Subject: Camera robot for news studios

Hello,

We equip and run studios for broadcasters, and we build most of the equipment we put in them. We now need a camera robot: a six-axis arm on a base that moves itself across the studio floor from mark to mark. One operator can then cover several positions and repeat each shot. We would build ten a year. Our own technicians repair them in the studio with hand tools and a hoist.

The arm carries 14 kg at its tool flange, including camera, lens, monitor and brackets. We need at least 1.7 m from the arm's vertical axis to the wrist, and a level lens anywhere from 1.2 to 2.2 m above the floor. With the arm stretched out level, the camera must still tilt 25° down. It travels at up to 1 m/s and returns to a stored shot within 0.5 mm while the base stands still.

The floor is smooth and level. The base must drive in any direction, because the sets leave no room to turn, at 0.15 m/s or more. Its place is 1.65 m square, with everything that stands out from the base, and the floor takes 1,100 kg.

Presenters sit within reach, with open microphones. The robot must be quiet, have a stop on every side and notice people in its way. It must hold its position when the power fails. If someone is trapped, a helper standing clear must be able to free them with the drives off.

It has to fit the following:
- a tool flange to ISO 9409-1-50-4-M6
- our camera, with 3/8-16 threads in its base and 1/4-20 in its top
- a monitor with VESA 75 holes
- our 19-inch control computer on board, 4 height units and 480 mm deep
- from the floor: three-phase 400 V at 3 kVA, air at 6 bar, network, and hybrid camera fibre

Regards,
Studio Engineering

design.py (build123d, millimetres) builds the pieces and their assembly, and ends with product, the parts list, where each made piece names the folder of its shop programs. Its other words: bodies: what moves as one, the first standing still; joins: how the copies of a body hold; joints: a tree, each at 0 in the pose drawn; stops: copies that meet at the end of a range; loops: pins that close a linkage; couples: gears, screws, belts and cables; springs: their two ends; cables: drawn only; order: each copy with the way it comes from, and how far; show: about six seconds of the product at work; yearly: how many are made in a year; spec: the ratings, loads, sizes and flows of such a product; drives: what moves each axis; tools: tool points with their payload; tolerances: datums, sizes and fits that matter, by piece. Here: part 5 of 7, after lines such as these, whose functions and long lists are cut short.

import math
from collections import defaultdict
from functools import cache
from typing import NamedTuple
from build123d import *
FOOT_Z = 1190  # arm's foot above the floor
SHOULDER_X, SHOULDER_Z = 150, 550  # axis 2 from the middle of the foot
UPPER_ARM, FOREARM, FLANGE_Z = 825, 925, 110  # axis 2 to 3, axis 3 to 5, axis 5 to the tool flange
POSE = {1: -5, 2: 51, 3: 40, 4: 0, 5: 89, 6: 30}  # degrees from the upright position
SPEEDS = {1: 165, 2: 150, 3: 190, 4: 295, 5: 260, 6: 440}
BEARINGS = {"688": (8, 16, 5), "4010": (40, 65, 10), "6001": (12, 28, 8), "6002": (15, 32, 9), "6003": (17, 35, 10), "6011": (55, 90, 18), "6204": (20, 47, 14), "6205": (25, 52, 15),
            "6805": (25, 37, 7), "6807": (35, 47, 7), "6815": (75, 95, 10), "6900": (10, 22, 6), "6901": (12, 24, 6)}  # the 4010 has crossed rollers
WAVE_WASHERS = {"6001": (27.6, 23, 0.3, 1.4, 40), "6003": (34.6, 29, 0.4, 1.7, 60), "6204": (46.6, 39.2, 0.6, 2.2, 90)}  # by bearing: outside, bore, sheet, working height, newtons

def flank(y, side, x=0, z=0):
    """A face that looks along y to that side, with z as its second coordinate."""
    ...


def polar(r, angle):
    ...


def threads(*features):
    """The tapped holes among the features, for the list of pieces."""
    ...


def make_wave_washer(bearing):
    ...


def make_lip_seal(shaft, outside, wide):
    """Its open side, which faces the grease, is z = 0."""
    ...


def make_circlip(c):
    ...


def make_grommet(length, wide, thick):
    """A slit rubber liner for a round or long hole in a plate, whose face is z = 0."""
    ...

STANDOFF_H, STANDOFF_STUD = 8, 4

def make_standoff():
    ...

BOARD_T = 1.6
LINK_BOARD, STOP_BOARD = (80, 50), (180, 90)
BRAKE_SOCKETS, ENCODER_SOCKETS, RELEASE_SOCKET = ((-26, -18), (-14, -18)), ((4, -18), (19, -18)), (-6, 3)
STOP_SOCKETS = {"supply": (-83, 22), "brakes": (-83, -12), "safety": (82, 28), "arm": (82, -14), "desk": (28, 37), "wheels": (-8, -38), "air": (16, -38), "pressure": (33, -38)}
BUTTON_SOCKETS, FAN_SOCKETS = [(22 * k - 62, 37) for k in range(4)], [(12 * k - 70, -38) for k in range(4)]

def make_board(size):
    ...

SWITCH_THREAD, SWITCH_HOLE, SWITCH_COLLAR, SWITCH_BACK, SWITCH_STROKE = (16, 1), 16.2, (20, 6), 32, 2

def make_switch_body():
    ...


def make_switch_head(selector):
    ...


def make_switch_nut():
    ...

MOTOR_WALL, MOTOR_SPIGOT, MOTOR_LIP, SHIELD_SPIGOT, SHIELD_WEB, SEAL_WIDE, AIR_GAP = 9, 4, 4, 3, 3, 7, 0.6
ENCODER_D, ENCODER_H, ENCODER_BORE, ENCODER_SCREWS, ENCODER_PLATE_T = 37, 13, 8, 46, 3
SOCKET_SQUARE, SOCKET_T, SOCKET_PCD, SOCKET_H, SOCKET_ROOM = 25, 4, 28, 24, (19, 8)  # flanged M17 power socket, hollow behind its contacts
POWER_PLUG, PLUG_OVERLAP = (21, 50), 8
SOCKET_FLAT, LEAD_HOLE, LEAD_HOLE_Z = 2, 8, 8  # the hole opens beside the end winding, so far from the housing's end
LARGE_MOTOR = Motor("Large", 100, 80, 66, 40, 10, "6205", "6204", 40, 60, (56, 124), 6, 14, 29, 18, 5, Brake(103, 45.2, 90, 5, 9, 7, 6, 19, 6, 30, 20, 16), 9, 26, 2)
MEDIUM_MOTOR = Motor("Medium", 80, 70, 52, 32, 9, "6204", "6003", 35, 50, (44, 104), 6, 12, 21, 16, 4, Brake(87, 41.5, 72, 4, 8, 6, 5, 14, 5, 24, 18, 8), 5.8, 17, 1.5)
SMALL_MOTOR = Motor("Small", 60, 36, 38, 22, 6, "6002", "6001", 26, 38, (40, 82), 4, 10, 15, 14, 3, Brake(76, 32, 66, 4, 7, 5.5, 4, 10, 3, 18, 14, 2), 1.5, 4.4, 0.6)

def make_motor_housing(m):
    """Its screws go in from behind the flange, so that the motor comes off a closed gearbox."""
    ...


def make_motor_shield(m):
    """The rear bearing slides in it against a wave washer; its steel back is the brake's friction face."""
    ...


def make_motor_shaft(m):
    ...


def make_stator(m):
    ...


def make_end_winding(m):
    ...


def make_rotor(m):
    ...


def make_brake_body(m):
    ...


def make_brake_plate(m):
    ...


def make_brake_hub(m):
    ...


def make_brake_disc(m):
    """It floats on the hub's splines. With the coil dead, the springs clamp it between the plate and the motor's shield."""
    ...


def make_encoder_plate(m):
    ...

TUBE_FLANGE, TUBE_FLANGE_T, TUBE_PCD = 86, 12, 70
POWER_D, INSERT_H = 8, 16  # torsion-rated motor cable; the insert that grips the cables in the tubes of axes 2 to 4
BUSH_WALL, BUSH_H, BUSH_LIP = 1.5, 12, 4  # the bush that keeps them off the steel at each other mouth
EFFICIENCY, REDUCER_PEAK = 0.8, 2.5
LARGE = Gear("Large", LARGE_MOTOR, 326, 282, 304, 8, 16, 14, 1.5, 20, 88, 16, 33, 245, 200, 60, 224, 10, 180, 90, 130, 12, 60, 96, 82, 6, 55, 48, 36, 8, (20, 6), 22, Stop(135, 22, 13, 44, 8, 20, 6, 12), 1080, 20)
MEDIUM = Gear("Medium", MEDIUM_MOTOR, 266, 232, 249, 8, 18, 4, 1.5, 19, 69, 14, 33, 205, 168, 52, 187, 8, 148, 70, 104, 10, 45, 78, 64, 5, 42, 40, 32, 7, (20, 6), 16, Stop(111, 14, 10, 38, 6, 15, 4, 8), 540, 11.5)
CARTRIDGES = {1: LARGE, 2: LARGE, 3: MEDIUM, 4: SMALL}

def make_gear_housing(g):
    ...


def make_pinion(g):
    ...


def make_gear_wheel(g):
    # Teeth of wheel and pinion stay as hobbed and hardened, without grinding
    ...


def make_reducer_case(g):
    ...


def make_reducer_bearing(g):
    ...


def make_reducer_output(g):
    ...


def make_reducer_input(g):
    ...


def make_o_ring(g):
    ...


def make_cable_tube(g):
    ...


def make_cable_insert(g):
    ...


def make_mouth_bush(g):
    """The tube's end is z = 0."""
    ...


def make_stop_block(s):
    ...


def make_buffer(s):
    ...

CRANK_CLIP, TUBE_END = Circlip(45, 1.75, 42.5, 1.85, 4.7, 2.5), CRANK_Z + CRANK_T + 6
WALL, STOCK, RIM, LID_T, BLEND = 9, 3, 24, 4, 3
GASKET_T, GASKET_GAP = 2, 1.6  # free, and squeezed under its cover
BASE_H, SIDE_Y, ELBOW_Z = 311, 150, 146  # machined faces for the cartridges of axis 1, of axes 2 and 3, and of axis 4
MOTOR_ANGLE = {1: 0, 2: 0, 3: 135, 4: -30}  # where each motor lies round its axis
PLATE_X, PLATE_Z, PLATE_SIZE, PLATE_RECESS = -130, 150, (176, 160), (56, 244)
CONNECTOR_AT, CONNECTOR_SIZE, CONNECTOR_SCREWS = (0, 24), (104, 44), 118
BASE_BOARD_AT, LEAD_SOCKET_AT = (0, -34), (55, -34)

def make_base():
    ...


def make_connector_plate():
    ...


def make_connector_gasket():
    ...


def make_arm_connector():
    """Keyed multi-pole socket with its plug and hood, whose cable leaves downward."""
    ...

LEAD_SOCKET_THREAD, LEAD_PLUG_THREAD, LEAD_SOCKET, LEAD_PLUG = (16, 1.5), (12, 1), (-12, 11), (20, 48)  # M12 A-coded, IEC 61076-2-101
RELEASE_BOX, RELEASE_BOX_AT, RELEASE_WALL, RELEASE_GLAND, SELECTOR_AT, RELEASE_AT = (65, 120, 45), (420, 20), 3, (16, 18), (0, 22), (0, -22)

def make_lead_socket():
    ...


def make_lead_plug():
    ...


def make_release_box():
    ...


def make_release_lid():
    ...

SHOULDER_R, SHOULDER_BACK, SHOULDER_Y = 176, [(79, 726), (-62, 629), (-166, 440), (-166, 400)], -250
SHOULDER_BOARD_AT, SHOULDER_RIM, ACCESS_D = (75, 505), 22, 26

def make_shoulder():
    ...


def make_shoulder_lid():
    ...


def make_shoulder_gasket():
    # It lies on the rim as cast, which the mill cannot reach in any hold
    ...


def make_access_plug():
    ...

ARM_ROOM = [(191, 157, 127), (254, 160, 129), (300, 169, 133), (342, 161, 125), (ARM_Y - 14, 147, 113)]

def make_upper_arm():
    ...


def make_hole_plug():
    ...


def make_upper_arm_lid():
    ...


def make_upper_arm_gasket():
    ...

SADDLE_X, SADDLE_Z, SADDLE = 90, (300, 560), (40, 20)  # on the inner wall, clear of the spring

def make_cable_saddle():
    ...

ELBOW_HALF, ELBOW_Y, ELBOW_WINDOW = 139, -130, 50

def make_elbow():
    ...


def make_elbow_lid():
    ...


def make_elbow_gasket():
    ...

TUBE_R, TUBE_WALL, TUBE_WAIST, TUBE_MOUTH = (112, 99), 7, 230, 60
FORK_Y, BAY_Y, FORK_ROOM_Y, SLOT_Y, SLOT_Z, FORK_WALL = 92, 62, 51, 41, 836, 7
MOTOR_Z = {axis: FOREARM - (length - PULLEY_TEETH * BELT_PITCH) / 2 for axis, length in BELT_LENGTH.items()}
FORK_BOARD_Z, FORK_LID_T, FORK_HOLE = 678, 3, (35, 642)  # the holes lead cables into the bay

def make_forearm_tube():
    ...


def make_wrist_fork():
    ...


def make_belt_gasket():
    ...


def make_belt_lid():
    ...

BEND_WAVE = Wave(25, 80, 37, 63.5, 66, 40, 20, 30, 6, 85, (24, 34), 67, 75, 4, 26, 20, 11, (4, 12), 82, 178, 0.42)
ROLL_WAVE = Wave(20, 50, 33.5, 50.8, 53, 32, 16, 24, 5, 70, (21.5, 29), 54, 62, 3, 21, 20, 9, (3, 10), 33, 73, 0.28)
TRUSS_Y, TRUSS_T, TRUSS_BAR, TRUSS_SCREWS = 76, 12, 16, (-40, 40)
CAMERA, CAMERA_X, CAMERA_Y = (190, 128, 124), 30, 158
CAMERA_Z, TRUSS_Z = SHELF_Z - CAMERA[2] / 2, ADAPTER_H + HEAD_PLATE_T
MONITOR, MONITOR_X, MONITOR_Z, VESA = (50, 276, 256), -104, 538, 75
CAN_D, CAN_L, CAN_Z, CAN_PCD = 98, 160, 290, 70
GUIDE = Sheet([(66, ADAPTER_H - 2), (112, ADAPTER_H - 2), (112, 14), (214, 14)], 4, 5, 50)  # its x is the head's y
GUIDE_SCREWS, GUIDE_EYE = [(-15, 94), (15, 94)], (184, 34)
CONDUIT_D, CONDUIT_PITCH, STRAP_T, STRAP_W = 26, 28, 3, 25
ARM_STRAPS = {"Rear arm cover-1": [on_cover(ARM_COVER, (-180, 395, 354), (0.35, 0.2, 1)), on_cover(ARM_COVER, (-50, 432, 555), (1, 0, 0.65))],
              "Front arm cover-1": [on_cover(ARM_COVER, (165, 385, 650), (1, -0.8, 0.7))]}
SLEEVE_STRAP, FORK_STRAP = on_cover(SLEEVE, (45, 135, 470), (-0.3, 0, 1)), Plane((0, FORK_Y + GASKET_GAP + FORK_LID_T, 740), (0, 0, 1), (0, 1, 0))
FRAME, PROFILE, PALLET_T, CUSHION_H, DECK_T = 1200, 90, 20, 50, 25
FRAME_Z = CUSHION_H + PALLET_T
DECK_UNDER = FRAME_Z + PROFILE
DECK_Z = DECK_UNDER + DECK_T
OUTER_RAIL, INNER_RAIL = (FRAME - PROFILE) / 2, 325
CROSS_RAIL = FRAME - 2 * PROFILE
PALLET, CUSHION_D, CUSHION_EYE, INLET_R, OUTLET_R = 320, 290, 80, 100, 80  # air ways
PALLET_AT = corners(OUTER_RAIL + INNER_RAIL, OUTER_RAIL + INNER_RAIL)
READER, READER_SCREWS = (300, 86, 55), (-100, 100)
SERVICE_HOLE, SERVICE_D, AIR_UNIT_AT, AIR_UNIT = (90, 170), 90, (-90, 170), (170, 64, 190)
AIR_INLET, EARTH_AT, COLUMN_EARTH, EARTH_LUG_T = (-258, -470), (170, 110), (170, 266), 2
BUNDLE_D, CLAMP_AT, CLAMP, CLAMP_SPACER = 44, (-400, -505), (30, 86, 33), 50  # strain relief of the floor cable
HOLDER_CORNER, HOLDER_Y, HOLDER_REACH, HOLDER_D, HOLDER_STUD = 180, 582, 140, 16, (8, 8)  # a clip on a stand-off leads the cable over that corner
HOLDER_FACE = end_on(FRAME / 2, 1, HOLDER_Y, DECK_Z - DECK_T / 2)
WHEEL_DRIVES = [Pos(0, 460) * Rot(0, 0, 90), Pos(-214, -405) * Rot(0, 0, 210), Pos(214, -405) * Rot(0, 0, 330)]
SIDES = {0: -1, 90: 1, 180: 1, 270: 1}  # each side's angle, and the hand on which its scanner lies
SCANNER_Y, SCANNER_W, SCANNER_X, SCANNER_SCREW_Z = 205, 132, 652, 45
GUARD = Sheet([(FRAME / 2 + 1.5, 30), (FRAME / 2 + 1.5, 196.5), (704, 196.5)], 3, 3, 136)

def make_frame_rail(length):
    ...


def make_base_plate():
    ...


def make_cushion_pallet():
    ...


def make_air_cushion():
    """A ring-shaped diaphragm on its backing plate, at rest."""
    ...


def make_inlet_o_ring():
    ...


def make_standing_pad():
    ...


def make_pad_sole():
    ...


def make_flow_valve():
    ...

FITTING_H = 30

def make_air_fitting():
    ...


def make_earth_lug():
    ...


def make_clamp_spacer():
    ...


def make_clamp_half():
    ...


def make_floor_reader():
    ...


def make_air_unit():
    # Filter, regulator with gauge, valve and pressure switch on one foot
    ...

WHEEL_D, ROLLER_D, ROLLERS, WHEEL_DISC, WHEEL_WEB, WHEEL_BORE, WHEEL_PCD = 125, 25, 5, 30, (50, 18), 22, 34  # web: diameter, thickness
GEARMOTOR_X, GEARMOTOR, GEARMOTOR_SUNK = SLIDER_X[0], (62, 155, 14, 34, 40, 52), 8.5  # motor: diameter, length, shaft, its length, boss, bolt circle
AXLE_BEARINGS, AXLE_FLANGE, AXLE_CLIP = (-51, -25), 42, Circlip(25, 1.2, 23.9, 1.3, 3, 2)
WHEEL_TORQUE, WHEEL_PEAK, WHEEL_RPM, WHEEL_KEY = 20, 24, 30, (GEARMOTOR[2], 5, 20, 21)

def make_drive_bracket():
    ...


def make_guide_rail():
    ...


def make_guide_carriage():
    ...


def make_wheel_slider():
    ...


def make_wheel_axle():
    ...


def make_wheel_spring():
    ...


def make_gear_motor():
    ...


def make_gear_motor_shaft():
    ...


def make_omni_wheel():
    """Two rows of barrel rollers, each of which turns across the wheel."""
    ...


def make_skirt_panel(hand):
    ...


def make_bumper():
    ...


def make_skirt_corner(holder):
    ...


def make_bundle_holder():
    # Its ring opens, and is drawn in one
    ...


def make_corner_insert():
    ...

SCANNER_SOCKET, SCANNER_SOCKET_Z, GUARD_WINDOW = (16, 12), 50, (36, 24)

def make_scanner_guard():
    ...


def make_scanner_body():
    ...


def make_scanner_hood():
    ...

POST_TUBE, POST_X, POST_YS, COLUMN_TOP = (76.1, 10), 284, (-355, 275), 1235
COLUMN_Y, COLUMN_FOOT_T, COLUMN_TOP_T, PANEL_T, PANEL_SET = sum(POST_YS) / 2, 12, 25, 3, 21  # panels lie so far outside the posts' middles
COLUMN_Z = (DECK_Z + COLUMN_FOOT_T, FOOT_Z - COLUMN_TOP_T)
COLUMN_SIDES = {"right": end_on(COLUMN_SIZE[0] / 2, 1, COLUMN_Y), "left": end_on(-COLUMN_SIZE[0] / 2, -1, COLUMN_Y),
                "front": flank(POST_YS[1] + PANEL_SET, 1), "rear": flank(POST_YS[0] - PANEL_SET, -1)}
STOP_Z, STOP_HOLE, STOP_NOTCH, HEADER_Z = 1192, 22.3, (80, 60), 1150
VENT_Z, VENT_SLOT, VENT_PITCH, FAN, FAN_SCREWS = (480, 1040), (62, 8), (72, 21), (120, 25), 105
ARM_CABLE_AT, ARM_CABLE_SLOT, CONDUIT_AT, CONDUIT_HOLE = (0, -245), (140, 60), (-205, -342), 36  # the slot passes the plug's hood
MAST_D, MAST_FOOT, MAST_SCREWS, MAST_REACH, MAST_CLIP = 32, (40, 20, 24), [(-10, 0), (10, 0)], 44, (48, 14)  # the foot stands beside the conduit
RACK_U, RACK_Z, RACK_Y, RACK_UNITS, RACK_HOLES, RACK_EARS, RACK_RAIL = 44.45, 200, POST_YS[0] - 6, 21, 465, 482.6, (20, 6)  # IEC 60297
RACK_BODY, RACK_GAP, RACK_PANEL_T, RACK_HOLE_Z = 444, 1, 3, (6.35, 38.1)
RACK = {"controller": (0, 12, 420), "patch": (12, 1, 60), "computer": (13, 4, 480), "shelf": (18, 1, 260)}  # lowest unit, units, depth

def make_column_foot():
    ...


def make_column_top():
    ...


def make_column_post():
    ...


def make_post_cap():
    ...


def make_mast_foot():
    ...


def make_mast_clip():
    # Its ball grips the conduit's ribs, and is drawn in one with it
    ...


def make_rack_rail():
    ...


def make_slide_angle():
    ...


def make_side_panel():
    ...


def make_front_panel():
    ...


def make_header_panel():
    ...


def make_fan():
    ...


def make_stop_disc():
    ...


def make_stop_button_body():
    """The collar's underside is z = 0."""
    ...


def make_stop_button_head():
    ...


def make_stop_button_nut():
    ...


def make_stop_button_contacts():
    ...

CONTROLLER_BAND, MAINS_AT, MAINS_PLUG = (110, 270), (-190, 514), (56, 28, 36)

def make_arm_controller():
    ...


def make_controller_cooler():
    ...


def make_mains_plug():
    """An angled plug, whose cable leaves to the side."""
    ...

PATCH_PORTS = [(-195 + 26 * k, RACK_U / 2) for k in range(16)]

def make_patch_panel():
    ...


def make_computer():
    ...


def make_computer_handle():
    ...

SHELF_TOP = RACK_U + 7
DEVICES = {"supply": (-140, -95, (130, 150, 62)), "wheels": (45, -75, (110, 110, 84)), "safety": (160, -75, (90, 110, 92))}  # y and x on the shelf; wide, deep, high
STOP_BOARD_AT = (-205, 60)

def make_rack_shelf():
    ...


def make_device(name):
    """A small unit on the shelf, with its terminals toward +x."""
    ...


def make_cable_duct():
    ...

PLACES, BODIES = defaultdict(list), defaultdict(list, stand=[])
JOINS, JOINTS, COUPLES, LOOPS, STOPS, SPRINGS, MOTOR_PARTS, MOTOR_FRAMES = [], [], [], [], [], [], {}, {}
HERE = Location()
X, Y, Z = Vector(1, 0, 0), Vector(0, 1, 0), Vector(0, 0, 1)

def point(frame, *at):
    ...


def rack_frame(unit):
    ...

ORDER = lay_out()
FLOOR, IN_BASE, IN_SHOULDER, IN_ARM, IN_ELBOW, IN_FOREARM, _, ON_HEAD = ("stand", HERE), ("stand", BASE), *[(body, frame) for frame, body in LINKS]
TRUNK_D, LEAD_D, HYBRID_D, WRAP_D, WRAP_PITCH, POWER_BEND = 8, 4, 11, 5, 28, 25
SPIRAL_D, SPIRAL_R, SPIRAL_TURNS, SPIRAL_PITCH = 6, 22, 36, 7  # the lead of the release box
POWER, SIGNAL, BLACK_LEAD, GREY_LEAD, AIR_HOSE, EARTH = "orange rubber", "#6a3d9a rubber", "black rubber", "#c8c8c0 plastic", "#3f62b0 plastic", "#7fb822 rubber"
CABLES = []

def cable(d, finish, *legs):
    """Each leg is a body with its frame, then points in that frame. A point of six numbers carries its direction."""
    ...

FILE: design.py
def wrap(first, last):
    """A spiral guard round the cable laid last, between two of its points that lie on one body."""
    carrier = next(c for c in reversed(CABLES) if c["d"] > WRAP_D)
    stations, way = carrier["through"][first:last + 1], []
    for (_, a, u), (_, b, v) in zip(stations, stations[1:]):
        reach = math.dist(a, b) / 3
        way.append(Edge.make_bezier(a, Vector(a) + Vector(u) * reach, Vector(b) - Vector(v) * reach, b))
    path, out, points = Wire(way), Vector(1, 1, 1), []
    count = round(4 * path.length / WRAP_PITCH)
    for k in range(2, count - 1):
        along = path % (k / count)
        out = along.cross(out).normalized()
        points.append((*(path @ (k / count) + out * (carrier["d"] + WRAP_D - 2) / 2), *(along.cross(out) * math.pi * carrier["d"] + along * WRAP_PITCH)))
    cable(WRAP_D, "black plastic", ((stations[0][0], HERE), *points))


def bend(corner, into, out):
    """The middle and the end of a quarter turn of a motor cable."""
    return [(*(Vector(corner) + (out - into) * POWER_BEND * (1 - math.sqrt(0.5))), *(into + out)), (*(Vector(corner) + out * POWER_BEND), *out)]


def on_motor(axis, *points):
    return MOTOR_FRAMES[axis][:2], *points


def into_plug(axis):
    mouth = MOTOR_FRAMES[axis][2].mouth
    return on_motor(axis, *[(*mouth.offset(POWER_PLUG[1] - PLUG_OVERLAP + end).origin, *-mouth.z_dir) for end in (2, -4)])


def through_axis(axis, angle):
    """The way of one cable through the insert and the tube of an axis, at its own angle in the bore."""
    g = CARTRIDGES[axis]
    u, v = polar(g.cables[0] / 2, angle)
    insert = g.motor_z - 30, g.motor_z + INSERT_H + 2
    if axis == 1:
        return (IN_BASE, *[(u, v, BASE_H + h, 0, 0, 1) for h in insert]), (IN_SHOULDER, (u, v, BASE_H + g.tube_end + 8, 0, 0, 1))
    if axis == 2:
        return (IN_SHOULDER, *[(SHOULDER_X + u, SIDE_Y + h, SHOULDER_Z + v, 0, 1, 0) for h in insert]), (IN_ARM, (u, SIDE_Y + TUBE_END + BUSH_LIP, v, 0, 1, 0))
    if axis == 3:
        saddles = [(SADDLE_X + v, ARM_ROOM[0][0] + SADDLE[0] / 2 + u, z + end, 0, 0, 1) for z, end in zip(SADDLE_Z, (-SADDLE[1], SADDLE[1]))]
        return ((IN_ARM, (50, 342 - u, v - 12, 1, 0, 0), (122 + v, 318 + u, 70, 0, 0, 1), (116 + v, 268 + u, 180), *saddles, (94 + v, 268 + u, 680), (98 + v, 296 + u, 760, 0, 0, 1),
                 (42, 298 + u, UPPER_ARM + v, -1, 0, 0), (-u, 250, UPPER_ARM + v, 0, -1, 0)),
                (IN_ELBOW, (-u, SIDE_Y + insert[1], v, 0, -1, 0), (-u, SIDE_Y + g.motor_z - 12, v, 0, -1, 0)))
    return (IN_ELBOW, *[(u, v, ELBOW_Z + h, 0, 0, 1) for h in insert]), (IN_FOREARM, (u, v, TUBE_WAIST + 10, 0, 0, 1))


def slack_loop(angle):
    """A free loop in the shoulder, which spreads the turn of axis 1 over 0.9 m of cable: 180 degrees a metre at most."""
    u, v = polar(LARGE.cables[0] / 2, angle)
    return IN_SHOULDER, (u, -50 + v, 505 + v), (25 + u, -145 + u, 545 + v), (95, -165 + u, 560 + v), (140 - u, -95, 550 + v)


def wire_arm():
    inlet = lambda k: (IN_BASE, (PLATE_X + 10, 14 * (k - 3.5), PLATE_Z + CONNECTOR_AT[1], 1, 0, 0))
    across, inward = Vector(-0.94, 0, -0.33), Vector(polar(1, MOTOR_ANGLE[4] - 90))
    ends = {1: (IN_BASE, (-50, -20, 160), (5, 58, 128), (28, 78, 85, 0, 0, -1), *bend((28, 78, 58), -Z, X), *bend((81, 78, 58), X, Z)),
            2: (IN_SHOULDER, (170, -160, 510), (231, -110, 472, 0, 1, 0)),
            3: (IN_ELBOW, (-20, 40, 25), (-44, -50, 19, 0, -1, 0), *bend((-44, -78, 19), -Y, across), bend((-95, -78, 1.4), across, Y)[0]),
            4: (IN_ELBOW, (25, 70, 14), (80, 86, 20, 1, 0, 0), *bend((112, 86, 20), X, Z), bend((112, 86, 71), Z, inward)[0]),
            5: (IN_FOREARM, (20, 0, 490), (55, 7, 615, 0, 0, 1), *bend((55, 7, 645), Z, -X), bend((0, 7, 645), -X, Z)[0]),
            6: (IN_FOREARM, (0, -6, 440))}
    for axis, end in ends.items():
        passed = range(1, 1 + {1: 0, 2: 1, 3: 3, 4: 3, 5: 4, 6: 4}[axis])
        legs = [leg for k in passed for leg in (*through_axis(k, axis * (120 if k == 4 else 60)), *[slack_loop(axis * 60)[:4 if axis == 2 else 5]] * (k == 1))]
        cable(POWER_D, POWER, inlet(axis), *legs, end, into_plug(axis))
        m = MOTOR_FRAMES[axis][2]
        for phase in (-2.4, 0, 2.4):
            cable(2, POWER, on_motor(axis, *[(phase, y, m.rear_z + LEAD_HOLE_Z, 0, -1, 0) for y in (m.socket_y + SOCKET_ROOM[1], (m.stator - 7) / 2)]))
    base_x, shoulder_y, elbow_y, fork_y = [v + STANDOFF_H + BOARD_T + 12 for v in (PLATE_X - GASKET_GAP, SHOULDER_Y - GASKET_GAP, ELBOW_Y - GASKET_GAP, BAY_Y - 4)]
    base_z, (x, z) = PLATE_Z + BASE_BOARD_AT[1], SHOULDER_BOARD_AT
    cable(TRUNK_D, SIGNAL, inlet(1), (IN_BASE, (-84, -25, 150, 0, 0, -1), (base_x, -16, base_z + 14, -1, 0, 0)))
    cable(TRUNK_D, SIGNAL, (IN_BASE, (base_x, 16, base_z + 14, 1, 0, 0)), *through_axis(1, 60), (IN_SHOULDER, (0, 55, 510), (45, 25, 620), (70, -75, 560), (x + 14, -170, z + 24), (x + 16, shoulder_y, z + 14, 0, -1, 0)))
    cable(TRUNK_D, SIGNAL, (IN_SHOULDER, (x - 16, shoulder_y, z + 14, 0, 1, 0), (x - 6, -150, z)), *through_axis(2, 60), *through_axis(3, 60), (IN_ELBOW, (-14, 0, 26), (16, elbow_y, 14, 0, -1, 0)))
    cable(TRUNK_D, SIGNAL, (IN_ELBOW, (-16, elbow_y, 14, 0, 1, 0), (-12, -45, 45)), *through_axis(4, 120),
          (IN_FOREARM, (-20, 0, 490), (-58, 0, 595, 0, 0, 1), (-FORK_HOLE[0], FORK_ROOM_Y, FORK_HOLE[1], 0, 1, 0), (-26, 86, 655), (0, 88, FORK_BOARD_Z), (16, fork_y, FORK_BOARD_Z + 14)))
    (u, v), face = LEAD_SOCKET_AT, PLATE_X - GASKET_GAP - LID_T
    cable(LEAD_D, GREY_LEAD, (IN_BASE, (face - LEAD_SOCKET[0], -u, PLATE_Z + v, 1, 0, 0), (base_x + 22, (RELEASE_SOCKET[0] - u) / 2, PLATE_Z + v, 0, 1, 0), (base_x, RELEASE_SOCKET[0], base_z + RELEASE_SOCKET[1], -1, 0, 0)))
    on_elbow = lambda u, v: (IN_ELBOW, (-u, elbow_y, v, 0, 1, 0))
    boards = {1: lambda u, v: (IN_BASE, (base_x, u, base_z + v, 1, 0, 0)), 2: lambda u, v: (IN_SHOULDER, (x - u, shoulder_y, z + v, 0, 1, 0)), 3: on_elbow, 4: on_elbow}
    for axis, board in boards.items():
        m, side = MOTOR_FRAMES[axis][2], {1: -1, 2: -1, 3: 1, 4: 1}[axis]
        cable(LEAD_D, BLACK_LEAD, board(*BRAKE_SOCKETS[axis == 4]), on_motor(axis, (side * (m.d / 2 + 14), 0, m.encoder_z - 12), (side * m.brake.d / 2, 0, m.brake_z - m.brake.length + 8, -side, 0, 0)))
        cable(LEAD_D, SIGNAL, board(*ENCODER_SOCKETS[axis == 4]), on_motor(axis, (side * 32, 0, m.encoder_z - ENCODER_H - 24), (side * 13, 0, m.encoder_z - ENCODER_H, 0, 0, 1)))
    on_fork = lambda u, v: (-u, fork_y, FORK_BOARD_Z + v, 0, 0, -1)
    cable(LEAD_D, BLACK_LEAD, (IN_FOREARM, on_fork(*BRAKE_SOCKETS[1]), (20, 70, MOTOR_Z[6] - 30, 0, 0, -1), (22, 54, MOTOR_Z[6] - 50, 0, -1, 0), (18, 38, MOTOR_Z[6] - 33, 0, 0, 1)))
    cable(LEAD_D, SIGNAL, (IN_FOREARM, on_fork(*ENCODER_SOCKETS[1]), (-12, 58, MOTOR_Z[6] + 14, 0, 0, -1)))
    for finish, sockets, shift, end in ((BLACK_LEAD, BRAKE_SOCKETS, 3, [(26, 0, 680), (20, -36, MOTOR_Z[5] - 32, 0, 0, 1)]),
                                        (SIGNAL, ENCODER_SOCKETS, -3, [(18, -6, 678), (-8, -56, 735, 0, 0, 1), (-8, -56, MOTOR_Z[5] - 17, 0, 0, 1)])):
        cable(LEAD_D, finish, (IN_FOREARM, on_fork(*sockets[0]), (FORK_HOLE[0] + shift, BAY_Y, FORK_HOLE[1], 0, -1, 0), (FORK_HOLE[0] + shift, 34, FORK_HOLE[1] + 2), *end))


def wire_camera():
    x, y = CONDUIT_AT
    port, patch = PATCH_PORTS[0][0], (RACK_Y + RACK["patch"][2], rack_frame("patch").origin.Z + RACK_U / 2)
    cable(HYBRID_D, GREY_LEAD, (FLOOR, (port, *patch, 0, 1, 0), (-180, 140, patch[1], 0, 1, 0), (-180, 200, 900), (-190, 140, 1080), (x, -100, 1122, 0, -1, 0), (x, y + 38, 1122, 0, -1, 0), (x, y, 1160, 0, 0, 1)))
    fork = (-210, -370, 1650, 0.4, 0.8, -0.5)
    cable(MAST_D, BLACK_LEAD, (FLOOR, *[(x, y, z, 0, 0, 1) for z in (1160, COLUMN_TOP)], (-302, -486, 1398, -0.52, -0.76, 0.4), (-400, -630, 1560, 0, 0, 1), (-315, -520, 1695, 0.6, 0.8, 0), fork))
    wrap(1, 4)
    for k in (0, 1):
        strapped = lambda face: (*face.from_local_coords((0, (0.5 - k) * CONDUIT_PITCH, CONDUIT_D / 2 + STRAP_T)), *face.x_dir)
        cable(CONDUIT_D, BLACK_LEAD, (FLOOR, fork),
              (IN_SHOULDER, (-227, 214, 368 + 26 * k, 0.8, 0.6, 0), (-152 + 10 * k, 275 - 14 * k, 420 + 22 * k)),
              (IN_ARM, (-205 - 10 * k, 310 - 26 * k, -196), (-264 - 2 * k, 330 - 28 * k, -90), (-262 - 10 * k, 362 - 28 * k, 30), (-226 - 14 * k, 382 - 25 * k, 200),
               *[strapped(face) for faces in ARM_STRAPS.values() for face in faces], (250, 270, 760 + 30 * k)),
              (IN_FOREARM, (105 - 30 * k, 190, 350), strapped(SLEEVE_STRAP), (26 - 28 * k, 144, 625), strapped(FORK_STRAP), ((0.5 - k) * CONDUIT_PITCH, 113, 770, 0, 0, 1)))
        wrap(1, 2), wrap(3, 8), wrap(8, 9)
    eye = (0, GUIDE_EYE[0], 14)
    for k in (-1, 1):
        cable(HYBRID_D, GREY_LEAD, (IN_FOREARM, (14 * k, 113, 770), (30 + 6 * k, 114, 900)),
              (ON_HEAD, (6 * k, eye[1] - 3, eye[2] - 14), (6 * k, eye[1] + 3, eye[2] + 12), (20 + 6 * k, 240, 105), (45 + 6 * k, 205, 172), (70 + 6 * k, 120, 182), (96, 84 + 6 * k, 250), (104, 82 + 6 * k, 370), (84, 48 + 4 * k, 452),
               (50 + 6 * k, -34, 476), (26 + 6 * k, -108, 400), (10 + 6 * k, -128, 322), (14 * k, TRUSS_Y - TRUSS_T / 2 - CAN_L, CAN_Z, 0, 1, 0)))
    rear = CAMERA_X + CAMERA[0] / 2 + 13
    cable(20, BLACK_LEAD, (ON_HEAD, (0, -50, CAN_Z + CAN_D / 2, 0, 0.6, 1), (-20, 20, 410), (MONITOR_X + 20, CAMERA_Y - 78, MONITOR_Z + 50, -1, 0, 0.4)))
    cable(10, BLACK_LEAD, (ON_HEAD, (CAN_D / 2, -10, CAN_Z, 1, 0, 0), (rear + 20, 60, CAN_Z), (rear, CAMERA_Y - 36, CAMERA_Z - 26, -1, 0, 0)))


def wire_stand():
    face = RACK_Y - RACK_PANEL_T
    clamp = [(CLAMP_AT[0] + x, CLAMP_AT[1], DECK_Z + CLAMP_SPACER + CLAMP[2], 1, 0, 0) for x in (-CLAMP[0] / 2, CLAMP[0] / 2)]
    floor = [(-1100, -1690, 0), (-1046, -1330, 0), (-931, -955, 0), (-800, -660, 10)]
    mouth = (46, -430, 615, -0.8, 0, 0.6)
    cable(BUNDLE_D, BLACK_LEAD, (FLOOR, *[(x, y, z + 22) for x, y, z in floor], (*point(Rot(0, 0, HOLDER_CORNER) * HOLDER_FACE.location, 0, 0, HOLDER_REACH), 0, 0, 1), (-695, -580, 285), (-590, -560, 316), *clamp, (-58, -480, 258), (141, -470, 284), (221, -460, 405), (169, -450, 535),
                           mouth))
    wrap(4, 6), wrap(9, 13)
    cable(20, AIR_HOSE, (FLOOR, *[(x + 28, y + 4, z + 40) for x, y, z in floor], (-772, -648, 180), (-706, -634, 296), (-590, -606, 316), (-400, -570, 290), (-290, -540, 290), (*AIR_INLET, DECK_Z + FITTING_H, 0, 0, -1)))
    for x, y, _ in floor[:1] + [(-1000, -1170, 0)]:
        cable(62, "yellow plastic", (FLOOR, (x + 10, y, 31, 0.2, 1, 0), (x + 14, y + 20, 31, 0.2, 1, 0)))
    patch_z, low = rack_frame("patch").origin.Z + RACK_U / 2, RACK_Z + 56
    out_of_bundle = lambda u, v: (mouth[0] + 0.6 * v, mouth[1] + u, mouth[2] + 0.8 * v, *mouth[3:])
    cable(14, BLACK_LEAD, (FLOOR, out_of_bundle(8, -8), (MAINS_AT[0] + MAINS_PLUG[0] / 2 + 14, face - MAINS_PLUG[2] / 2 - 4, RACK_Z + MAINS_AT[1], -1, 0, 0)))
    cable(HYBRID_D, GREY_LEAD, (FLOOR, out_of_bundle(-8, -8), (-140, face - 70, 730), (PATCH_PORTS[0][0], face - 10, patch_z, 0, 1, 0)))
    cable(7, GREY_LEAD, (FLOOR, out_of_bundle(8, 8), (-55, face - 50, 720), (PATCH_PORTS[4][0], face - 10, patch_z, 0, 1, 0)))
    for k, (x, _) in enumerate(PATCH_PORTS[1::2]):
        cable(7, GREY_LEAD, (FLOOR, (x, face - 10, patch_z, 0, -1, 0), ((x + 190) / 2, face - 70 - 3 * k, patch_z - 60), (205 - 9 * k, face - 70, 560), (185 - 16 * k, face - 110, 400), ((40, 110, 170)[k % 3], face - 26, low, 0, 1, 0)))
    for x, d in ((-170, 14), (-95, 12), (-20, 12)):
        cable(d, GREY_LEAD, (FLOOR, (x, face - 26, 620, 0, -1, 0), (x - 6, face - 66, 540), (x, face - 66, 340), (x / 3 - 75, face - 40, low, 0, 1, 0)))
    cable(10, GREY_LEAD, (FLOOR, (60, face - 16, 660, 0, -1, 0), (150, face - 100, 480), (140, face - 170, 260), (0, face - 190, 205), (-70, face - 120, 290), (110, face - 26, low, 0, 1, 0)))
    back, x, y = RACK_Y + RACK["controller"][2], *ARM_CABLE_AT
    cable(28, BLACK_LEAD, (FLOOR, (0, back, 640, 0, 1, 0), (0, 210, 800, 0, 0, 1), (0, 130, 1075), (0, -150, 1110), (x, y + 8, FOOT_Z - 10, 0, 0, 1)), (IN_BASE, (PLATE_X - GASKET_GAP - LID_T - 60, 0, PLATE_Z + CONNECTOR_AT[1] - 40, 0, 0, 1)))
    shelf_z, computer = rack_frame("shelf").origin.Z + SHELF_TOP, RACK_Y + RACK["computer"][2]
    behind = lambda name, u=0, high=30: (DEVICES[name][0] + u, RACK_Y - DEVICES[name][1] + DEVICES[name][2][1] / 2, shelf_z + high, 0, 1, 0)
    board = lambda socket: (STOP_BOARD_AT[1] + socket[0], RACK_Y - STOP_BOARD_AT[0] + socket[1], shelf_z + STANDOFF_H + BOARD_T + 7, 0, 0, -1)
    cable(9, BLACK_LEAD, (FLOOR, behind("supply", -40), (-170, -40, shelf_z + 20), (-170, 160, 950), (-170, 160, 760), (-170, back, 680, 0, -1, 0)))
    cable(9, BLACK_LEAD, (FLOOR, (-100, computer, 860, 0, 1, 0), (-100, 175, 780), (-100, back, 680, 0, -1, 0)))
    cable(6, BLACK_LEAD, (FLOOR, behind("supply", 30), (-40, -150, shelf_z + 50), board(STOP_SOCKETS["supply"])))
    cable(6, BLACK_LEAD, (FLOOR, behind("supply", 0, 48), (-60, -160, shelf_z + 85), (*behind("wheels", -30, 60)[:3], 0, -1, 0)))
    cable(6, GREY_LEAD, (FLOOR, behind("safety"), (130, -200, shelf_z + 55), board(STOP_SOCKETS["safety"])))
    cable(6, GREY_LEAD, (FLOOR, (150, back, 680, 0, 1, 0), (150, 160, 800), (140, 140, 1000), (100, -60, shelf_z + 50), board(STOP_SOCKETS["arm"])))
    cable(6, BLACK_LEAD, (FLOOR, behind("supply", 15, 14), (-60, -140, shelf_z + 90), (130, -170, shelf_z + 90), (*behind("safety", 25, 75)[:3], 0, -1, 0)))
    cable(6, GREY_LEAD, (FLOOR, behind("wheels", 35, 60), (85, -195, shelf_z + 62), board(STOP_SOCKETS["wheels"])))
    cable(6, GREY_LEAD, (FLOOR, (40, computer, 900, 0, 1, 0), (40, computer + 40, 980), (40, -60, shelf_z + 80), (*behind("wheels", 0, 70)[:3], 0, -1, 0)))
    cable(6, GREY_LEAD, (FLOOR, (-40, computer, 830, 0, 1, 0), (-40, computer + 40, 790), (-40, computer, patch_z, 0, -1, 0), (-40, RACK_Y + RACK["patch"][2], patch_z, 0, -1, 0)))
    for k, side in enumerate(COLUMN_SIDES.values()):
        button = ("stand", side.location)
        cable(5, GREY_LEAD, (button, (0, STOP_Z - 19, -30, 0, -1, 0), (-40, STOP_Z - 46, -56)), (FLOOR, *[(-42, -250, shelf_z + 70, 0, 1, 0)] * (k == 3), board(BUTTON_SOCKETS[k])))
        for z in VENT_Z if k < 2 else ():
            cable(4, BLACK_LEAD, (button, (0, z + FAN[0] / 2, -12, 0, 1, 0), *[(0, h, -48, 0, 1, 0) for h in (640, 1050) if h > z + FAN[0]], (0, 1125, -75)), (FLOOR, board(FAN_SOCKETS[2 * k + VENT_Z.index(z)])))
    x, y = SERVICE_HOLE
    down = lambda u, v: [(x + u, y + v, DECK_Z + 40, 0, 0, -1), (x + u, y + v, DECK_UNDER - 10, 0, 0, -1)]
    for k, place in enumerate(WHEEL_DRIVES):
        side, tail = (1 if k == 2 else -1), GEARMOTOR_X - GEARMOTOR[1] + 7
        cable(7, BLACK_LEAD, (FLOOR, behind("wheels", 14 * k - 14), (x + 10 * k, 60, shelf_z), (x + 10 * k, y, 900), *down(10 * k - 10, 28)),
              ((f"slider {k + 1}", place), *[(tail, side * (GEARMOTOR[0] / 2 + out), WHEEL_D / 2, 0, -side, 0) for out in (12, -2)]))
    for k, (angle, hand) in enumerate(SIDES.items()):
        cable(6, BLACK_LEAD, (FLOOR, behind("safety", 8 * k - 12, 60), (x + 70 + 8 * k, 60, shelf_z + 20), (x + 30, y + 8 * k, 900), *down(30, 8 * k - 12)),
              (("stand", Rot(0, 0, angle)), *([(230, 8, 40, 1, 0, 0), (370, 8, 40, 1, 0, 0), (465, 60, 45), (490, 160, 50)] if angle == 270 else [(230, hand * SCANNER_Y, 50)]),
               *[(u, hand * SCANNER_Y, SCANNER_SOCKET_Z, 1, 0, 0) for u in (545, FRAME / 2 + GUARD.t - SCANNER_SOCKET[1])]))
    cable(6, BLACK_LEAD, (FLOOR, (x, computer, 860, 0, 1, 0), (x, y - 10, 700), *down(0, -28), (-4, -230, 40, 0, -1, 0), (0, -OUTER_RAIL + READER[1] / 2, 45, 0, -1, 0)))
    ports = AIR_UNIT_AT[0] + AIR_UNIT[0] / 2, AIR_UNIT_AT[1], DECK_Z + AIR_UNIT[2] - 70
    cable(10, AIR_HOSE, (FLOOR, (*AIR_INLET, DECK_UNDER - FITTING_H, 0, 0, -1), (-268, -420, 100, 0, 1, 0), (-268, -290, 100, 0, 1, 0), (50, 90, 85), (x - 6, y - 6, DECK_UNDER - 10, 0, 0, 1), (x - 6, y - 6, DECK_Z + 40, 0, 0, 1),
                         (0, 105, 290), (-190, 110, 305), (ports[0] - AIR_UNIT[0] - 45, 150, ports[2]), (ports[0] - AIR_UNIT[0], *ports[1:], 1, 0, 0)))
    cable(5, EARTH, (FLOOR, (EARTH_AT[0], back, 300, 0, 1, 0), (EARTH_AT[0], EARTH_AT[1] + 60, 240), (EARTH_AT[0], EARTH_AT[1] + 24, DECK_Z + 3.5, 0, -1, 0)))
    cable(5, EARTH, (FLOOR, (COLUMN_EARTH[0], back, 330, 0, 1, 0), (COLUMN_EARTH[0], COLUMN_EARTH[1] - 70, 250), (COLUMN_EARTH[0], COLUMN_EARTH[1] - 24, COLUMN_Z[0] + 3.5, 0, 1, 0)))
    cable(6, BLACK_LEAD, (FLOOR, (*AIR_UNIT_AT, DECK_Z + AIR_UNIT[2], 0, 0, 1), (-60, 170, 950), (0, -40, shelf_z + 60), board(STOP_SOCKETS["air"])))
    cable(6, GREY_LEAD, (FLOOR, (AIR_UNIT_AT[0] + 55, AIR_UNIT_AT[1], DECK_Z + AIR_UNIT[2] - 40, 0, 0, 1), (-45, 170, 950), (20, -40, shelf_z + 70), board(STOP_SOCKETS["pressure"])))
    cable(6, BLACK_LEAD, (FLOOR, (-140, back, 680, 0, 1, 0), (-140, 160, 800), (-130, 140, 1000), (-60, -60, shelf_z + 60), board(STOP_SOCKETS["brakes"])))
    cable(7, BLACK_LEAD, (FLOOR, out_of_bundle(-8, 8), (40, face - 120, 690, 0.6, 0, 0.8), (200, face - 90, 745), (250, face - 20, 860, 0, 0, 1), (250, face - 35, 1060, 0, 0, 1),
                          (215, face, shelf_z + 70, 0, 1, 0), (215, -215, shelf_z + 70, 0, 1, 0), board(STOP_SOCKETS["desk"])))
    for k, (u, v) in enumerate(PALLET_AT):
        inward = -1 if v > 0 else 1
        cable(8, AIR_HOSE, (FLOOR, (*ports[:2], ports[2] + 10 * k - 15, 1, 0, 0), *down(-28, 10 * k - 15), (u * 0.5, v * 0.2, 55), (u * 0.85, v * 0.3, 55), (u, v + inward * 200, 80), (u, v + inward * (INLET_R + 28), FRAME_Z + 16, 0, -inward, 0)))


def wire_release():
    """The lead comes out under the hem of the base cover, and runs down beside a post to its spiral on the deck."""
    (u, v), (x, y), end = LEAD_SOCKET_AT, RELEASE_BOX_AT, PLATE_X - GASKET_GAP - LID_T - LEAD_SOCKET[1] - LEAD_PLUG[1]
    gland, high = y - RELEASE_BOX[1] / 2 - RELEASE_GLAND[1], DECK_Z + RELEASE_BOX[2] / 2
    spiral = flank(gland - 90 - SPIRAL_TURNS * SPIRAL_PITCH, 1, x, DECK_Z + SPIRAL_R + SPIRAL_D / 2)
    turns = [(*polar(SPIRAL_R, -90 - a), SPIRAL_PITCH * a / 360, *polar(2 * math.pi * SPIRAL_R, 180 - a), SPIRAL_PITCH) for a in range(0, 360 * SPIRAL_TURNS + 1, 60)]
    box = "stand", Pos(x, y, DECK_Z)
    cable(SPIRAL_D, "#3f4a80 rubber", (IN_BASE, (end, -u, PLATE_Z + v, -1, 0, 0)),
          (FLOOR, (75, -260, 1260), (105, -320, 1215, 0.3, -1, 0), (120, -350, 1252, 0, 0, 1), (128, -380, 1288, 0.3, -1, 0), (140, -408, 1250, 0.2, 0, -1), (235, -392, 1150), (258, -392, 1050, 0, 0, -1), (258, -392, 260, 0, 0, -1),
           (310, -405, DECK_Z + SPIRAL_D / 2, 1, 0, 0)), (("stand", spiral.location), *turns), (FLOOR, (x + 30, gland - 60, high - 10, 0, 1, 0), (x, gland, high, 0, 1, 0), (x, gland + RELEASE_GLAND[1] + 2 * RELEASE_WALL, high, 0, 1, 0)))
    entry, low = (0, 2 * RELEASE_WALL - RELEASE_BOX[1] / 2, RELEASE_BOX[2] / 2, 0, 1, 0), RELEASE_BOX[2] + LID_T - SWITCH_BACK + 3
    cable(2, GREY_LEAD, (box, entry, (0, RELEASE_AT[1] - 7, low, 0, 1, 0)))
    cable(2, GREY_LEAD, (box, (0, RELEASE_AT[1] + 7, low, 0, 1, 0), (0, SELECTOR_AT[1] - 7, low, 0, 1, 0)))
    cable(3, GREY_LEAD, (box, entry, (20, -20, low, 0, 1, 0), (20, SELECTOR_AT[1] - 13, low, 0, 1, 0), (7, SELECTOR_AT[1], low, -1, 0, 0)))


wire_arm()
wire_release()
wire_camera()
wire_stand()


# ---------------------------------------------------------------- words for the list of pieces
ALUMINIUM, CAST, STEEL, GEAR_STEEL = "aluminium 6061-T6", "aluminium A356", "mild steel S235", "case-hardening steel 16MnCr5"
BLACK, YELLOW, CLOTH = "black paint", "#e8b80f paint", "black fabric"

GUIDE_NAME = "profile rail and carriage wide miniature 12, 88 long, tapped from below, with end stops"

GEARMOTOR_NAME = f"planetary gear motor 62 mm with encoder and spring-applied brake, 24 V 5 A, {WHEEL_RPM} rpm, {WHEEL_TORQUE} N m"
ROD_END_NAME = "male rod end ISO 12240-4 series K, M20 x 1.5, bore 20, 42.5 kN"
BUTTON_NAME, SELECTOR_NAME = "push button 16 mm, momentary, 2 NO 24 V 3 A", "rotary selector switch 16 mm with detents, off and 6 ways, 24 V 2 A"
CONTROLLER_NAME = "six-axis servo controller, 19 inch 12 U, 400 V 3 kVA, with mains plug, fuses, two mirror-contact contactors, dynamic braking, six monitored brake outputs and fan"
ENCODER_NAME = f"multi-turn absolute kit encoder {ENCODER_D} mm, set-screw hub of bore {ENCODER_BORE}, 5 V 0.15 A, RS-485 bus"
ANGLED_SOCKET_NAME = f"keyed M17 power socket, angled and rotatable, 630 V 26 A, square flange {SOCKET_SQUARE}"
LEAD_SOCKET_NAME = "panel socket M12 A-coded, 12 poles 1.5 A, M16 x 1.5 with nut"


def male(d, pitch, start, end):
    return {"male": True, "d": d, "pitch": pitch, "from": [0, 0, start], "to": [0, 0, end]}


def made(folder, material, finish, *holes):
    return {"folder": folder, "material": material, "finish": finish} | ({"threads": threads(*holes)} if threads(*holes) else {})


def bought(name, material, finish, grams=None, *holes, **more):
    return {"bought": name, "material": material, "finish": finish} | ({"grams": round(grams)} if grams else {}) | ({"threads": threads(*holes)} if threads(*holes) else {}) | more


def frameless(m):
    return f"frameless servo motor {m.stator} x {m.stack}, 560 V DC bus, {m.kw} kW, {m.torque} N m, peak {m.peak} N m"


def holding_brake(m):
    return f"spring-applied holding brake {m.brake.torque} N m, 24 V, disc floating on a splined hub of bore {m.brake.bore}, {m.brake.d} x {m.brake.length}"


def lip_seal(*sizes):
    return "rotary shaft seal {} x {} x {}".format(*sizes)


def wave_washer(bearing):
    outside, bore, thick, _, newtons = WAVE_WASHERS[bearing]
    return f"wave spring washer for bearing {bearing}, {outside} x {bore} x {thick}, {newtons} N"


def grommet(*sizes):
    return "slit rubber grommet for a hole {} x {}, {} mm plate".format(*sizes)


def circlip(c):
    return bought(f"shaft circlip DIN 471 {c.shaft} x {c.t}, groove {c.groove} x {c.groove_wide}", "spring steel", "blackened steel", flexible=True)


def cycloidal(g):
    return f"hollow cycloidal reducer with main bearing, {g.ratio} to 1, {g.rated} N m"


def strain_wave(w):
    return f"high-torque strain wave reducer, cup component set {w.size}, {w.d} x {w.length}, {w.ratio} to 1, {w.rated} N m"


def standard(name):
    """The entry of a screw, washer, dowel, key or bearing ring, from its name."""
    kind, size = name.removesuffix(" inner").removesuffix(" outer").rsplit(" ", 1)
    if kind == "Key":
        return bought(f"parallel key DIN6885 A {size.split('x')[0]}x{size}", "steel C45", "steel")
    if kind == "Dowel":
        return bought("hardened dowel pin {} m6 x {}, steel, ISO 8734".format(*size.split("x")), "bearing steel", "ground steel")
    if size == "4010":
        return bought("sealed crossed roller bearing {} x {} x {}, 10.6 kN static".format(*BEARINGS[size]), "bearing steel", "steel")
    if size in ("6011", "6807", "6815"):
        return bought(f"sealed ball bearing {size}", "bearing steel", "steel")
    return {"bought": f"{STANDARDS[kind]} {size}"}


STANDARDS = {"Screw": "ISO4762", "Button screw": "ISO7380", "Set screw": "ISO4026", "Washer": "ISO7089", "Bearing": "BEARING"}


def tube_dowel_places(pilot, holes):
    """Housing and tube share two round dowels, so both hold these holes close to the face and the pilot on which they meet."""
    z = LARGE.floor_z
    return {"datums": [[TUBE_FLANGE / 2 - 2, 0, z], [pilot / 2, 0, z - LARGE.floor / 2]],
            "features": [{"at": point(holes.face.location, *p, -holes.depth / 2), "d": holes.d, "size": "H7", "position": 0.02} for p in holes.at]}


def drive(axis):
    """Torque at the joint: what the motor gives through its gearing, and no more than the reducer bears."""
    if axis < 5:
        g = CARTRIDGES[axis]
        rated, peak = min(g.motor.torque * g.total * EFFICIENCY, g.rated), min(g.motor.peak * g.total * EFFICIENCY, REDUCER_PEAK * g.rated)
    else:
        w = BEND_WAVE if axis == 5 else ROLL_WAVE
        rated, peak = min(SMALL_MOTOR.torque * w.ratio * 0.7, w.rated), min(SMALL_MOTOR.peak * w.ratio * 0.7, w.peak)
    return {"joint": f"axis {axis}", "by": MOTOR_PARTS[axis], "rated": int(rated), "peak": int(peak), "speed": SPEEDS[axis], "brake": True} | ({"with": "axis 5"} if axis == 6 else {})


def shot(seconds, *angles):
    return {"move": {f"axis {axis}": angle - POSE[axis] for axis, angle in enumerate(angles, 1)}, "seconds": seconds}


if __name__ == "__main__":
    assembly = Compound(children=[
        *[place * make_base_plate() for place in PLACES["Base plate"]],  # Base plate
        *[place * make_frame_rail(FRAME) for place in PLACES["Side rail"]],  # Side rail
        *[place * make_frame_rail(CROSS_RAIL) for place in PLACES["Cross rail"]],  # Cross rail
        *[place * make_cushion_pallet() for place in PLACES["Cushion pallet"]],  # Cushion pallet
        *[place * make_air_cushion() for place in PLACES["Air cushion"]],  # Air cushion
        *[place * make_standing_pad() for place in PLACES["Standing pad"]],  # Standing pad
        *[place * make_pad_sole() for place in PLACES["Pad sole"]],  # Pad sole
        *[place * make_inlet_o_ring() for place in PLACES["Inlet O-ring"]],  # Inlet O-ring
        *[place * make_flow_valve() for place in PLACES["Flow valve"]],  # Flow valve
        *[place * make_air_fitting() for place in PLACES["Air fitting"]],  # Air fitting
        *[place * make_earth_lug() for place in PLACES["Earth lug"]],  # Earth lug
        *[place * make_clamp_spacer() for place in PLACES["Clamp spacer"]],  # Clamp spacer
        *[place * make_clamp_half() for place in PLACES["Clamp half"]],  # Clamp half
        *[place * make_grommet(SERVICE_D, SERVICE_D, DECK_T) for place in PLACES["Deck grommet"]],  # Deck grommet
        *[place * make_grommet(*ARM_CABLE_SLOT, COLUMN_TOP_T) for place in PLACES["Arm cable grommet"]],  # Arm cable grommet
        *[place * make_grommet(CONDUIT_HOLE, CONDUIT_HOLE, COLUMN_TOP_T) for place in PLACES["Conduit grommet"]],  # Conduit grommet
        *[place * make_grommet(GUIDE_EYE[1], GUIDE_EYE[1], GUIDE.t) for place in PLACES["Guide grommet"]],  # Guide grommet
        *[place * make_floor_reader() for place in PLACES["Floor reader"]],  # Floor reader
        *[place * make_air_unit() for place in PLACES["Air unit"]],  # Air unit
        *[place * make_drive_bracket() for place in PLACES["Drive bracket"]],  # Drive bracket
        *[place * make_guide_rail() for place in PLACES["Guide rail"]],  # Guide rail
        *[place * make_guide_carriage() for place in PLACES["Guide carriage"]],  # Guide carriage
        *[place * make_wheel_slider() for place in PLACES["Wheel slider"]],  # Wheel slider
        *[place * make_wheel_axle() for place in PLACES["Wheel axle"]],  # Wheel axle
        *[place * make_circlip(AXLE_CLIP) for place in PLACES["Axle circlip"]],  # Axle circlip
        *[place * make_wheel_spring() for place in PLACES["Wheel spring"]],  # Wheel spring
        *[place * make_gear_motor() for place in PLACES["Gear motor"]],  # Gear motor
        *[place * make_gear_motor_shaft() for place in PLACES["Gear motor shaft"]],  # Gear motor shaft
        *[place * make_omni_wheel() for place in PLACES["Omni wheel"]],  # Omni wheel
        *[place * make_skirt_panel(1) for place in PLACES["Right skirt panel"]],  # Right skirt panel
        *[place * make_skirt_panel(-1) for place in PLACES["Left skirt panel"]],  # Left skirt panel
        *[place * make_skirt_corner(False) for place in PLACES["Skirt corner"]],  # Skirt corner
        *[place * make_skirt_corner(True) for place in PLACES["Holder corner"]],  # Holder corner
        *[place * make_bundle_holder() for place in PLACES["Bundle holder"]],  # Bundle holder
        *[place * make_corner_insert() for place in PLACES["Corner insert"]],  # Corner insert
        *[place * make_bumper() for place in PLACES["Bumper"]],  # Bumper
        *[place * make_scanner_guard() for place in PLACES["Scanner guard"]],  # Scanner guard
        *[place * make_scanner_body() for place in PLACES["Scanner body"]],  # Scanner body
        *[place * make_scanner_hood() for place in PLACES["Scanner hood"]],  # Scanner hood
        *[place * make_column_foot() for place in PLACES["Column foot"]],  # Column foot
        *[place * make_column_post() for place in PLACES["Column post"]],  # Column post
        *[place * make_rack_rail() for place in PLACES["Rack rail"]],  # Rack rail
        *[place * make_slide_angle() for place in PLACES["Slide angle"]],  # Slide angle
        *[place * make_column_top() for place in PLACES["Column top"]],  # Column top
        *[place * make_post_cap() for place in PLACES["Post cap"]],  # Post cap
        *[place * make_mast_foot() for place in PLACES["Mast foot"]],  # Mast foot
        *[place * make_mast_clip() for place in PLACES["Mast clip"]],  # Mast clip
        *[place * make_side_panel() for place in PLACES["Side panel"]],  # Side panel
        *[place * make_front_panel() for place in PLACES["Front panel"]],  # Front panel
        *[place * make_header_panel() for place in PLACES["Header panel"]],  # Header panel
        *[place * make_fan() for place in PLACES["Fan"]],  # Fan
        *[place * make_stop_disc() for place in PLACES["Stop disc"]],  # Stop disc
        *[place * make_stop_button_body() for place in PLACES["Stop button body"]],  # Stop button body
        *[place * make_stop_button_head() for place in PLACES["Stop button head"]],  # Stop button head
        *[place * make_stop_button_nut() for place in PLACES["Stop button nut"]],  # Stop button nut
        *[place * make_stop_button_contacts() for place in PLACES["Stop button contacts"]],  # Stop button contacts
        *[place * make_switch_body() for place in PLACES["Push button body"]],  # Push button body
        *[place * make_switch_head(False) for place in PLACES["Push button head"]],  # Push button head
        *[place * make_switch_nut() for place in PLACES["Push button nut"]],  # Push button nut
        *[place * make_switch_body() for place in PLACES["Selector body"]],  # Selector body
        *[place * make_switch_head(True) for place in PLACES["Selector head"]],  # Selector head
        *[place * make_switch_nut() for place in PLACES["Selector nut"]],  # Selector nut
        *[place * make_arm_controller() for place in PLACES["Arm controller"]],  # Arm controller
        *[place * make_controller_cooler() for place in PLACES["Controller cooler"]],  # Controller cooler
        *[place * make_mains_plug() for place in PLACES["Mains plug"]],  # Mains plug
        *[place * make_patch_panel() for place in PLACES["Patch panel"]],  # Patch panel
        *[place * make_computer() for place in PLACES["Computer"]],  # Computer
        *[place * make_computer_handle() for place in PLACES["Computer handle"]],  # Computer handle
        *[place * make_rack_shelf() for place in PLACES["Rack shelf"]],  # Rack shelf
        *[place * make_device("supply") for place in PLACES["Power supply"]],  # Power supply
        *[place * make_device("wheels") for place in PLACES["Wheel controller"]],  # Wheel controller
        *[place * make_device("safety") for place in PLACES["Safety controller"]],  # Safety controller
        *[place * make_cable_duct() for place in PLACES["Cable duct"]],  # Cable duct
        *[place * make_board(STOP_BOARD) for place in PLACES["Stop board"]],  # Stop board
        *[place * make_board(LINK_BOARD) for place in PLACES["Link board"]],  # Link board
        *[place * make_standoff() for place in PLACES["Standoff"]],  # Standoff
        *[place * make_base() for place in PLACES["Base"]],  # Base
        *[place * make_shoulder() for place in PLACES["Shoulder"]],  # Shoulder
        *[place * make_upper_arm() for place in PLACES["Upper arm"]],  # Upper arm
        *[place * make_elbow() for place in PLACES["Elbow"]],  # Elbow
        *[place * make_forearm_tube() for place in PLACES["Forearm tube"]],  # Forearm tube
        *[place * make_wrist_fork() for place in PLACES["Wrist fork"]],  # Wrist fork
        *[place * make_connector_plate() for place in PLACES["Connector plate"]],  # Connector plate
        *[place * make_arm_connector() for place in PLACES["Arm connector"]],  # Arm connector
        *[place * make_lead_socket() for place in PLACES["Release socket"]],  # Release socket
        *[place * make_switch_nut() for place in PLACES["Release socket nut"]],  # Release socket nut
        *[place * make_lead_plug() for place in PLACES["Release plug"]],  # Release plug
        *[place * make_release_box() for place in PLACES["Release box"]],  # Release box
        *[place * make_release_lid() for place in PLACES["Release lid"]],  # Release lid
        *[place * make_shoulder_lid() for place in PLACES["Shoulder lid"]],  # Shoulder lid
        *[place * make_upper_arm_lid() for place in PLACES["Upper arm lid"]],  # Upper arm lid
        *[place * make_elbow_lid() for place in PLACES["Elbow lid"]],  # Elbow lid
        *[place * make_belt_lid() for place in PLACES["Belt lid"]],  # Belt lid
        *[place * make_connector_gasket() for place in PLACES["Connector gasket"]],  # Connector gasket
        *[place * make_shoulder_gasket() for place in PLACES["Shoulder gasket"]],  # Shoulder gasket
        *[place * make_upper_arm_gasket() for place in PLACES["Upper arm gasket"]],  # Upper arm gasket
        *[place * make_elbow_gasket() for place in PLACES["Elbow gasket"]],  # Elbow gasket
        *[place * make_belt_gasket() for place in PLACES["Belt gasket"]],  # Belt gasket
        *[place * make_cable_saddle() for place in PLACES["Cable saddle"]],  # Cable saddle
        *[place * make_access_plug() for place in PLACES["Access plug"]],  # Access plug
        *[place * make_hole_plug() for place in PLACES["Hole plug"]],  # Hole plug
        *[place * make_motor_housing(LARGE_MOTOR) for place in PLACES["Large motor housing"]],  # Large motor housing
        *[place * make_motor_shield(LARGE_MOTOR) for place in PLACES["Large motor shield"]],  # Large motor shield
        *[place * make_motor_shaft(LARGE_MOTOR) for place in PLACES["Large motor shaft"]],  # Large motor shaft
        *[place * make_stator(LARGE_MOTOR) for place in PLACES["Large stator"]],  # Large stator
        *[place * make_end_winding(LARGE_MOTOR) for place in PLACES["Large end winding"]],  # Large end winding
        *[place * make_rotor(LARGE_MOTOR) for place in PLACES["Large rotor"]],  # Large rotor
        *[place * make_lip_seal(BEARINGS[LARGE_MOTOR.front][0], LARGE_MOTOR.seal, SEAL_WIDE) for place in PLACES["Large shaft seal"]],  # Large shaft seal
        *[place * make_lip_seal(LARGE.tube, LARGE.wheel_bore, LARGE.seal) for place in PLACES["Large tube seal"]],  # Large tube seal
        *[place * make_wave_washer(LARGE_MOTOR.rear) for place in PLACES["Large wave washer"]],  # Large wave washer
        *[place * make_cable_insert(LARGE) for place in PLACES["Large cable insert"]],  # Large cable insert
        *[place * make_mouth_bush(LARGE) for place in PLACES["Large mouth bush"]],  # Large mouth bush
        *[place * make_brake_body(LARGE_MOTOR) for place in PLACES["Large brake body"]],  # Large brake body
        *[place * make_brake_plate(LARGE_MOTOR) for place in PLACES["Large brake plate"]],  # Large brake plate
        *[place * make_brake_disc(LARGE_MOTOR) for place in PLACES["Large brake disc"]],  # Large brake disc
        *[place * make_brake_hub(LARGE_MOTOR) for place in PLACES["Large brake hub"]],  # Large brake hub
        *[place * make_encoder_plate(LARGE_MOTOR) for place in PLACES["Large encoder plate"]],  # Large encoder plate
        *[place * make_gear_housing(LARGE) for place in PLACES["Large gear housing"]],  # Large gear housing
        *[place * make_cable_tube(LARGE) for place in PLACES["Large cable tube"]],  # Large cable tube
        *[place * make_pinion(LARGE) for place in PLACES["Large pinion"]],  # Large pinion
        *[place * make_gear_wheel(LARGE) for place in PLACES["Large gear wheel"]],  # Large gear wheel
        *[place * make_reducer_case(LARGE) for place in PLACES["Large reducer case"]],  # Large reducer case
        *[place * make_reducer_output(LARGE) for place in PLACES["Large reducer output"]],  # Large reducer output
        *[place * make_reducer_input(LARGE) for place in PLACES["Large reducer input"]],  # Large reducer input
        *[place * make_reducer_bearing(LARGE) for place in PLACES["Large reducer bearing"]],  # Large reducer bearing
        *[place * make_o_ring(LARGE) for place in PLACES["Large O-ring"]],  # Large O-ring
        *[place * make_stop_block(LARGE.stop) for place in PLACES["Large stop block"]],  # Large stop block
        *[place * make_buffer(LARGE.stop) for place in PLACES["Large buffer"]],  # Large buffer
        *[place * make_motor_housing(MEDIUM_MOTOR) for place in PLACES["Medium motor housing"]],  # Medium motor housing
        *[place * make_motor_shield(MEDIUM_MOTOR) for place in PLACES["Medium motor shield"]],  # Medium motor shield
        *[place * make_motor_shaft(MEDIUM_MOTOR) for place in PLACES["Medium motor shaft"]],  # Medium motor shaft
        *[place * make_stator(MEDIUM_MOTOR) for place in PLACES["Medium stator"]],  # Medium stator
        *[place * make_end_winding(MEDIUM_MOTOR) for place in PLACES["Medium end winding"]],  # Medium end winding
        *[place * make_rotor(MEDIUM_MOTOR) for place in PLACES["Medium rotor"]],  # Medium rotor
        *[place * make_lip_seal(BEARINGS[MEDIUM_MOTOR.front][0], MEDIUM_MOTOR.seal, SEAL_WIDE) for place in PLACES["Medium shaft seal"]],  # Medium shaft seal
        *[place * make_lip_seal(MEDIUM.tube, MEDIUM.wheel_bore, MEDIUM.seal) for place in PLACES["Medium tube seal"]],  # Medium tube seal
        *[place * make_wave_washer(MEDIUM_MOTOR.rear) for place in PLACES["Medium wave washer"]],  # Medium wave washer
        *[place * make_cable_insert(MEDIUM) for place in PLACES["Medium cable insert"]],  # Medium cable insert
        *[place * make_mouth_bush(MEDIUM) for place in PLACES["Medium mouth bush"]],  # Medium mouth bush
        *[place * make_brake_body(MEDIUM_MOTOR) for place in PLACES["Medium brake body"]],  # Medium brake body
        *[place * make_brake_plate(MEDIUM_MOTOR) for place in PLACES["Medium brake plate"]],  # Medium brake plate
        *[place * make_brake_disc(MEDIUM_MOTOR) for place in PLACES["Medium brake disc"]],  # Medium brake disc
        *[place * make_brake_hub(MEDIUM_MOTOR) for place in PLACES["Medium brake hub"]],  # Medium brake hub
        *[place * make_encoder_plate(MEDIUM_MOTOR) for place in PLACES["Medium encoder plate"]],  # Medium encoder plate
        *[place * make_gear_housing(MEDIUM) for place in PLACES["Medium gear housing"]],  # Medium gear housing
        *[place * make_cable_tube(MEDIUM) for place in PLACES["Medium cable tube"]],  # Medium cable tube
        *[place * make_pinion(MEDIUM) for place in PLACES["Medium pinion"]],  # Medium pinion
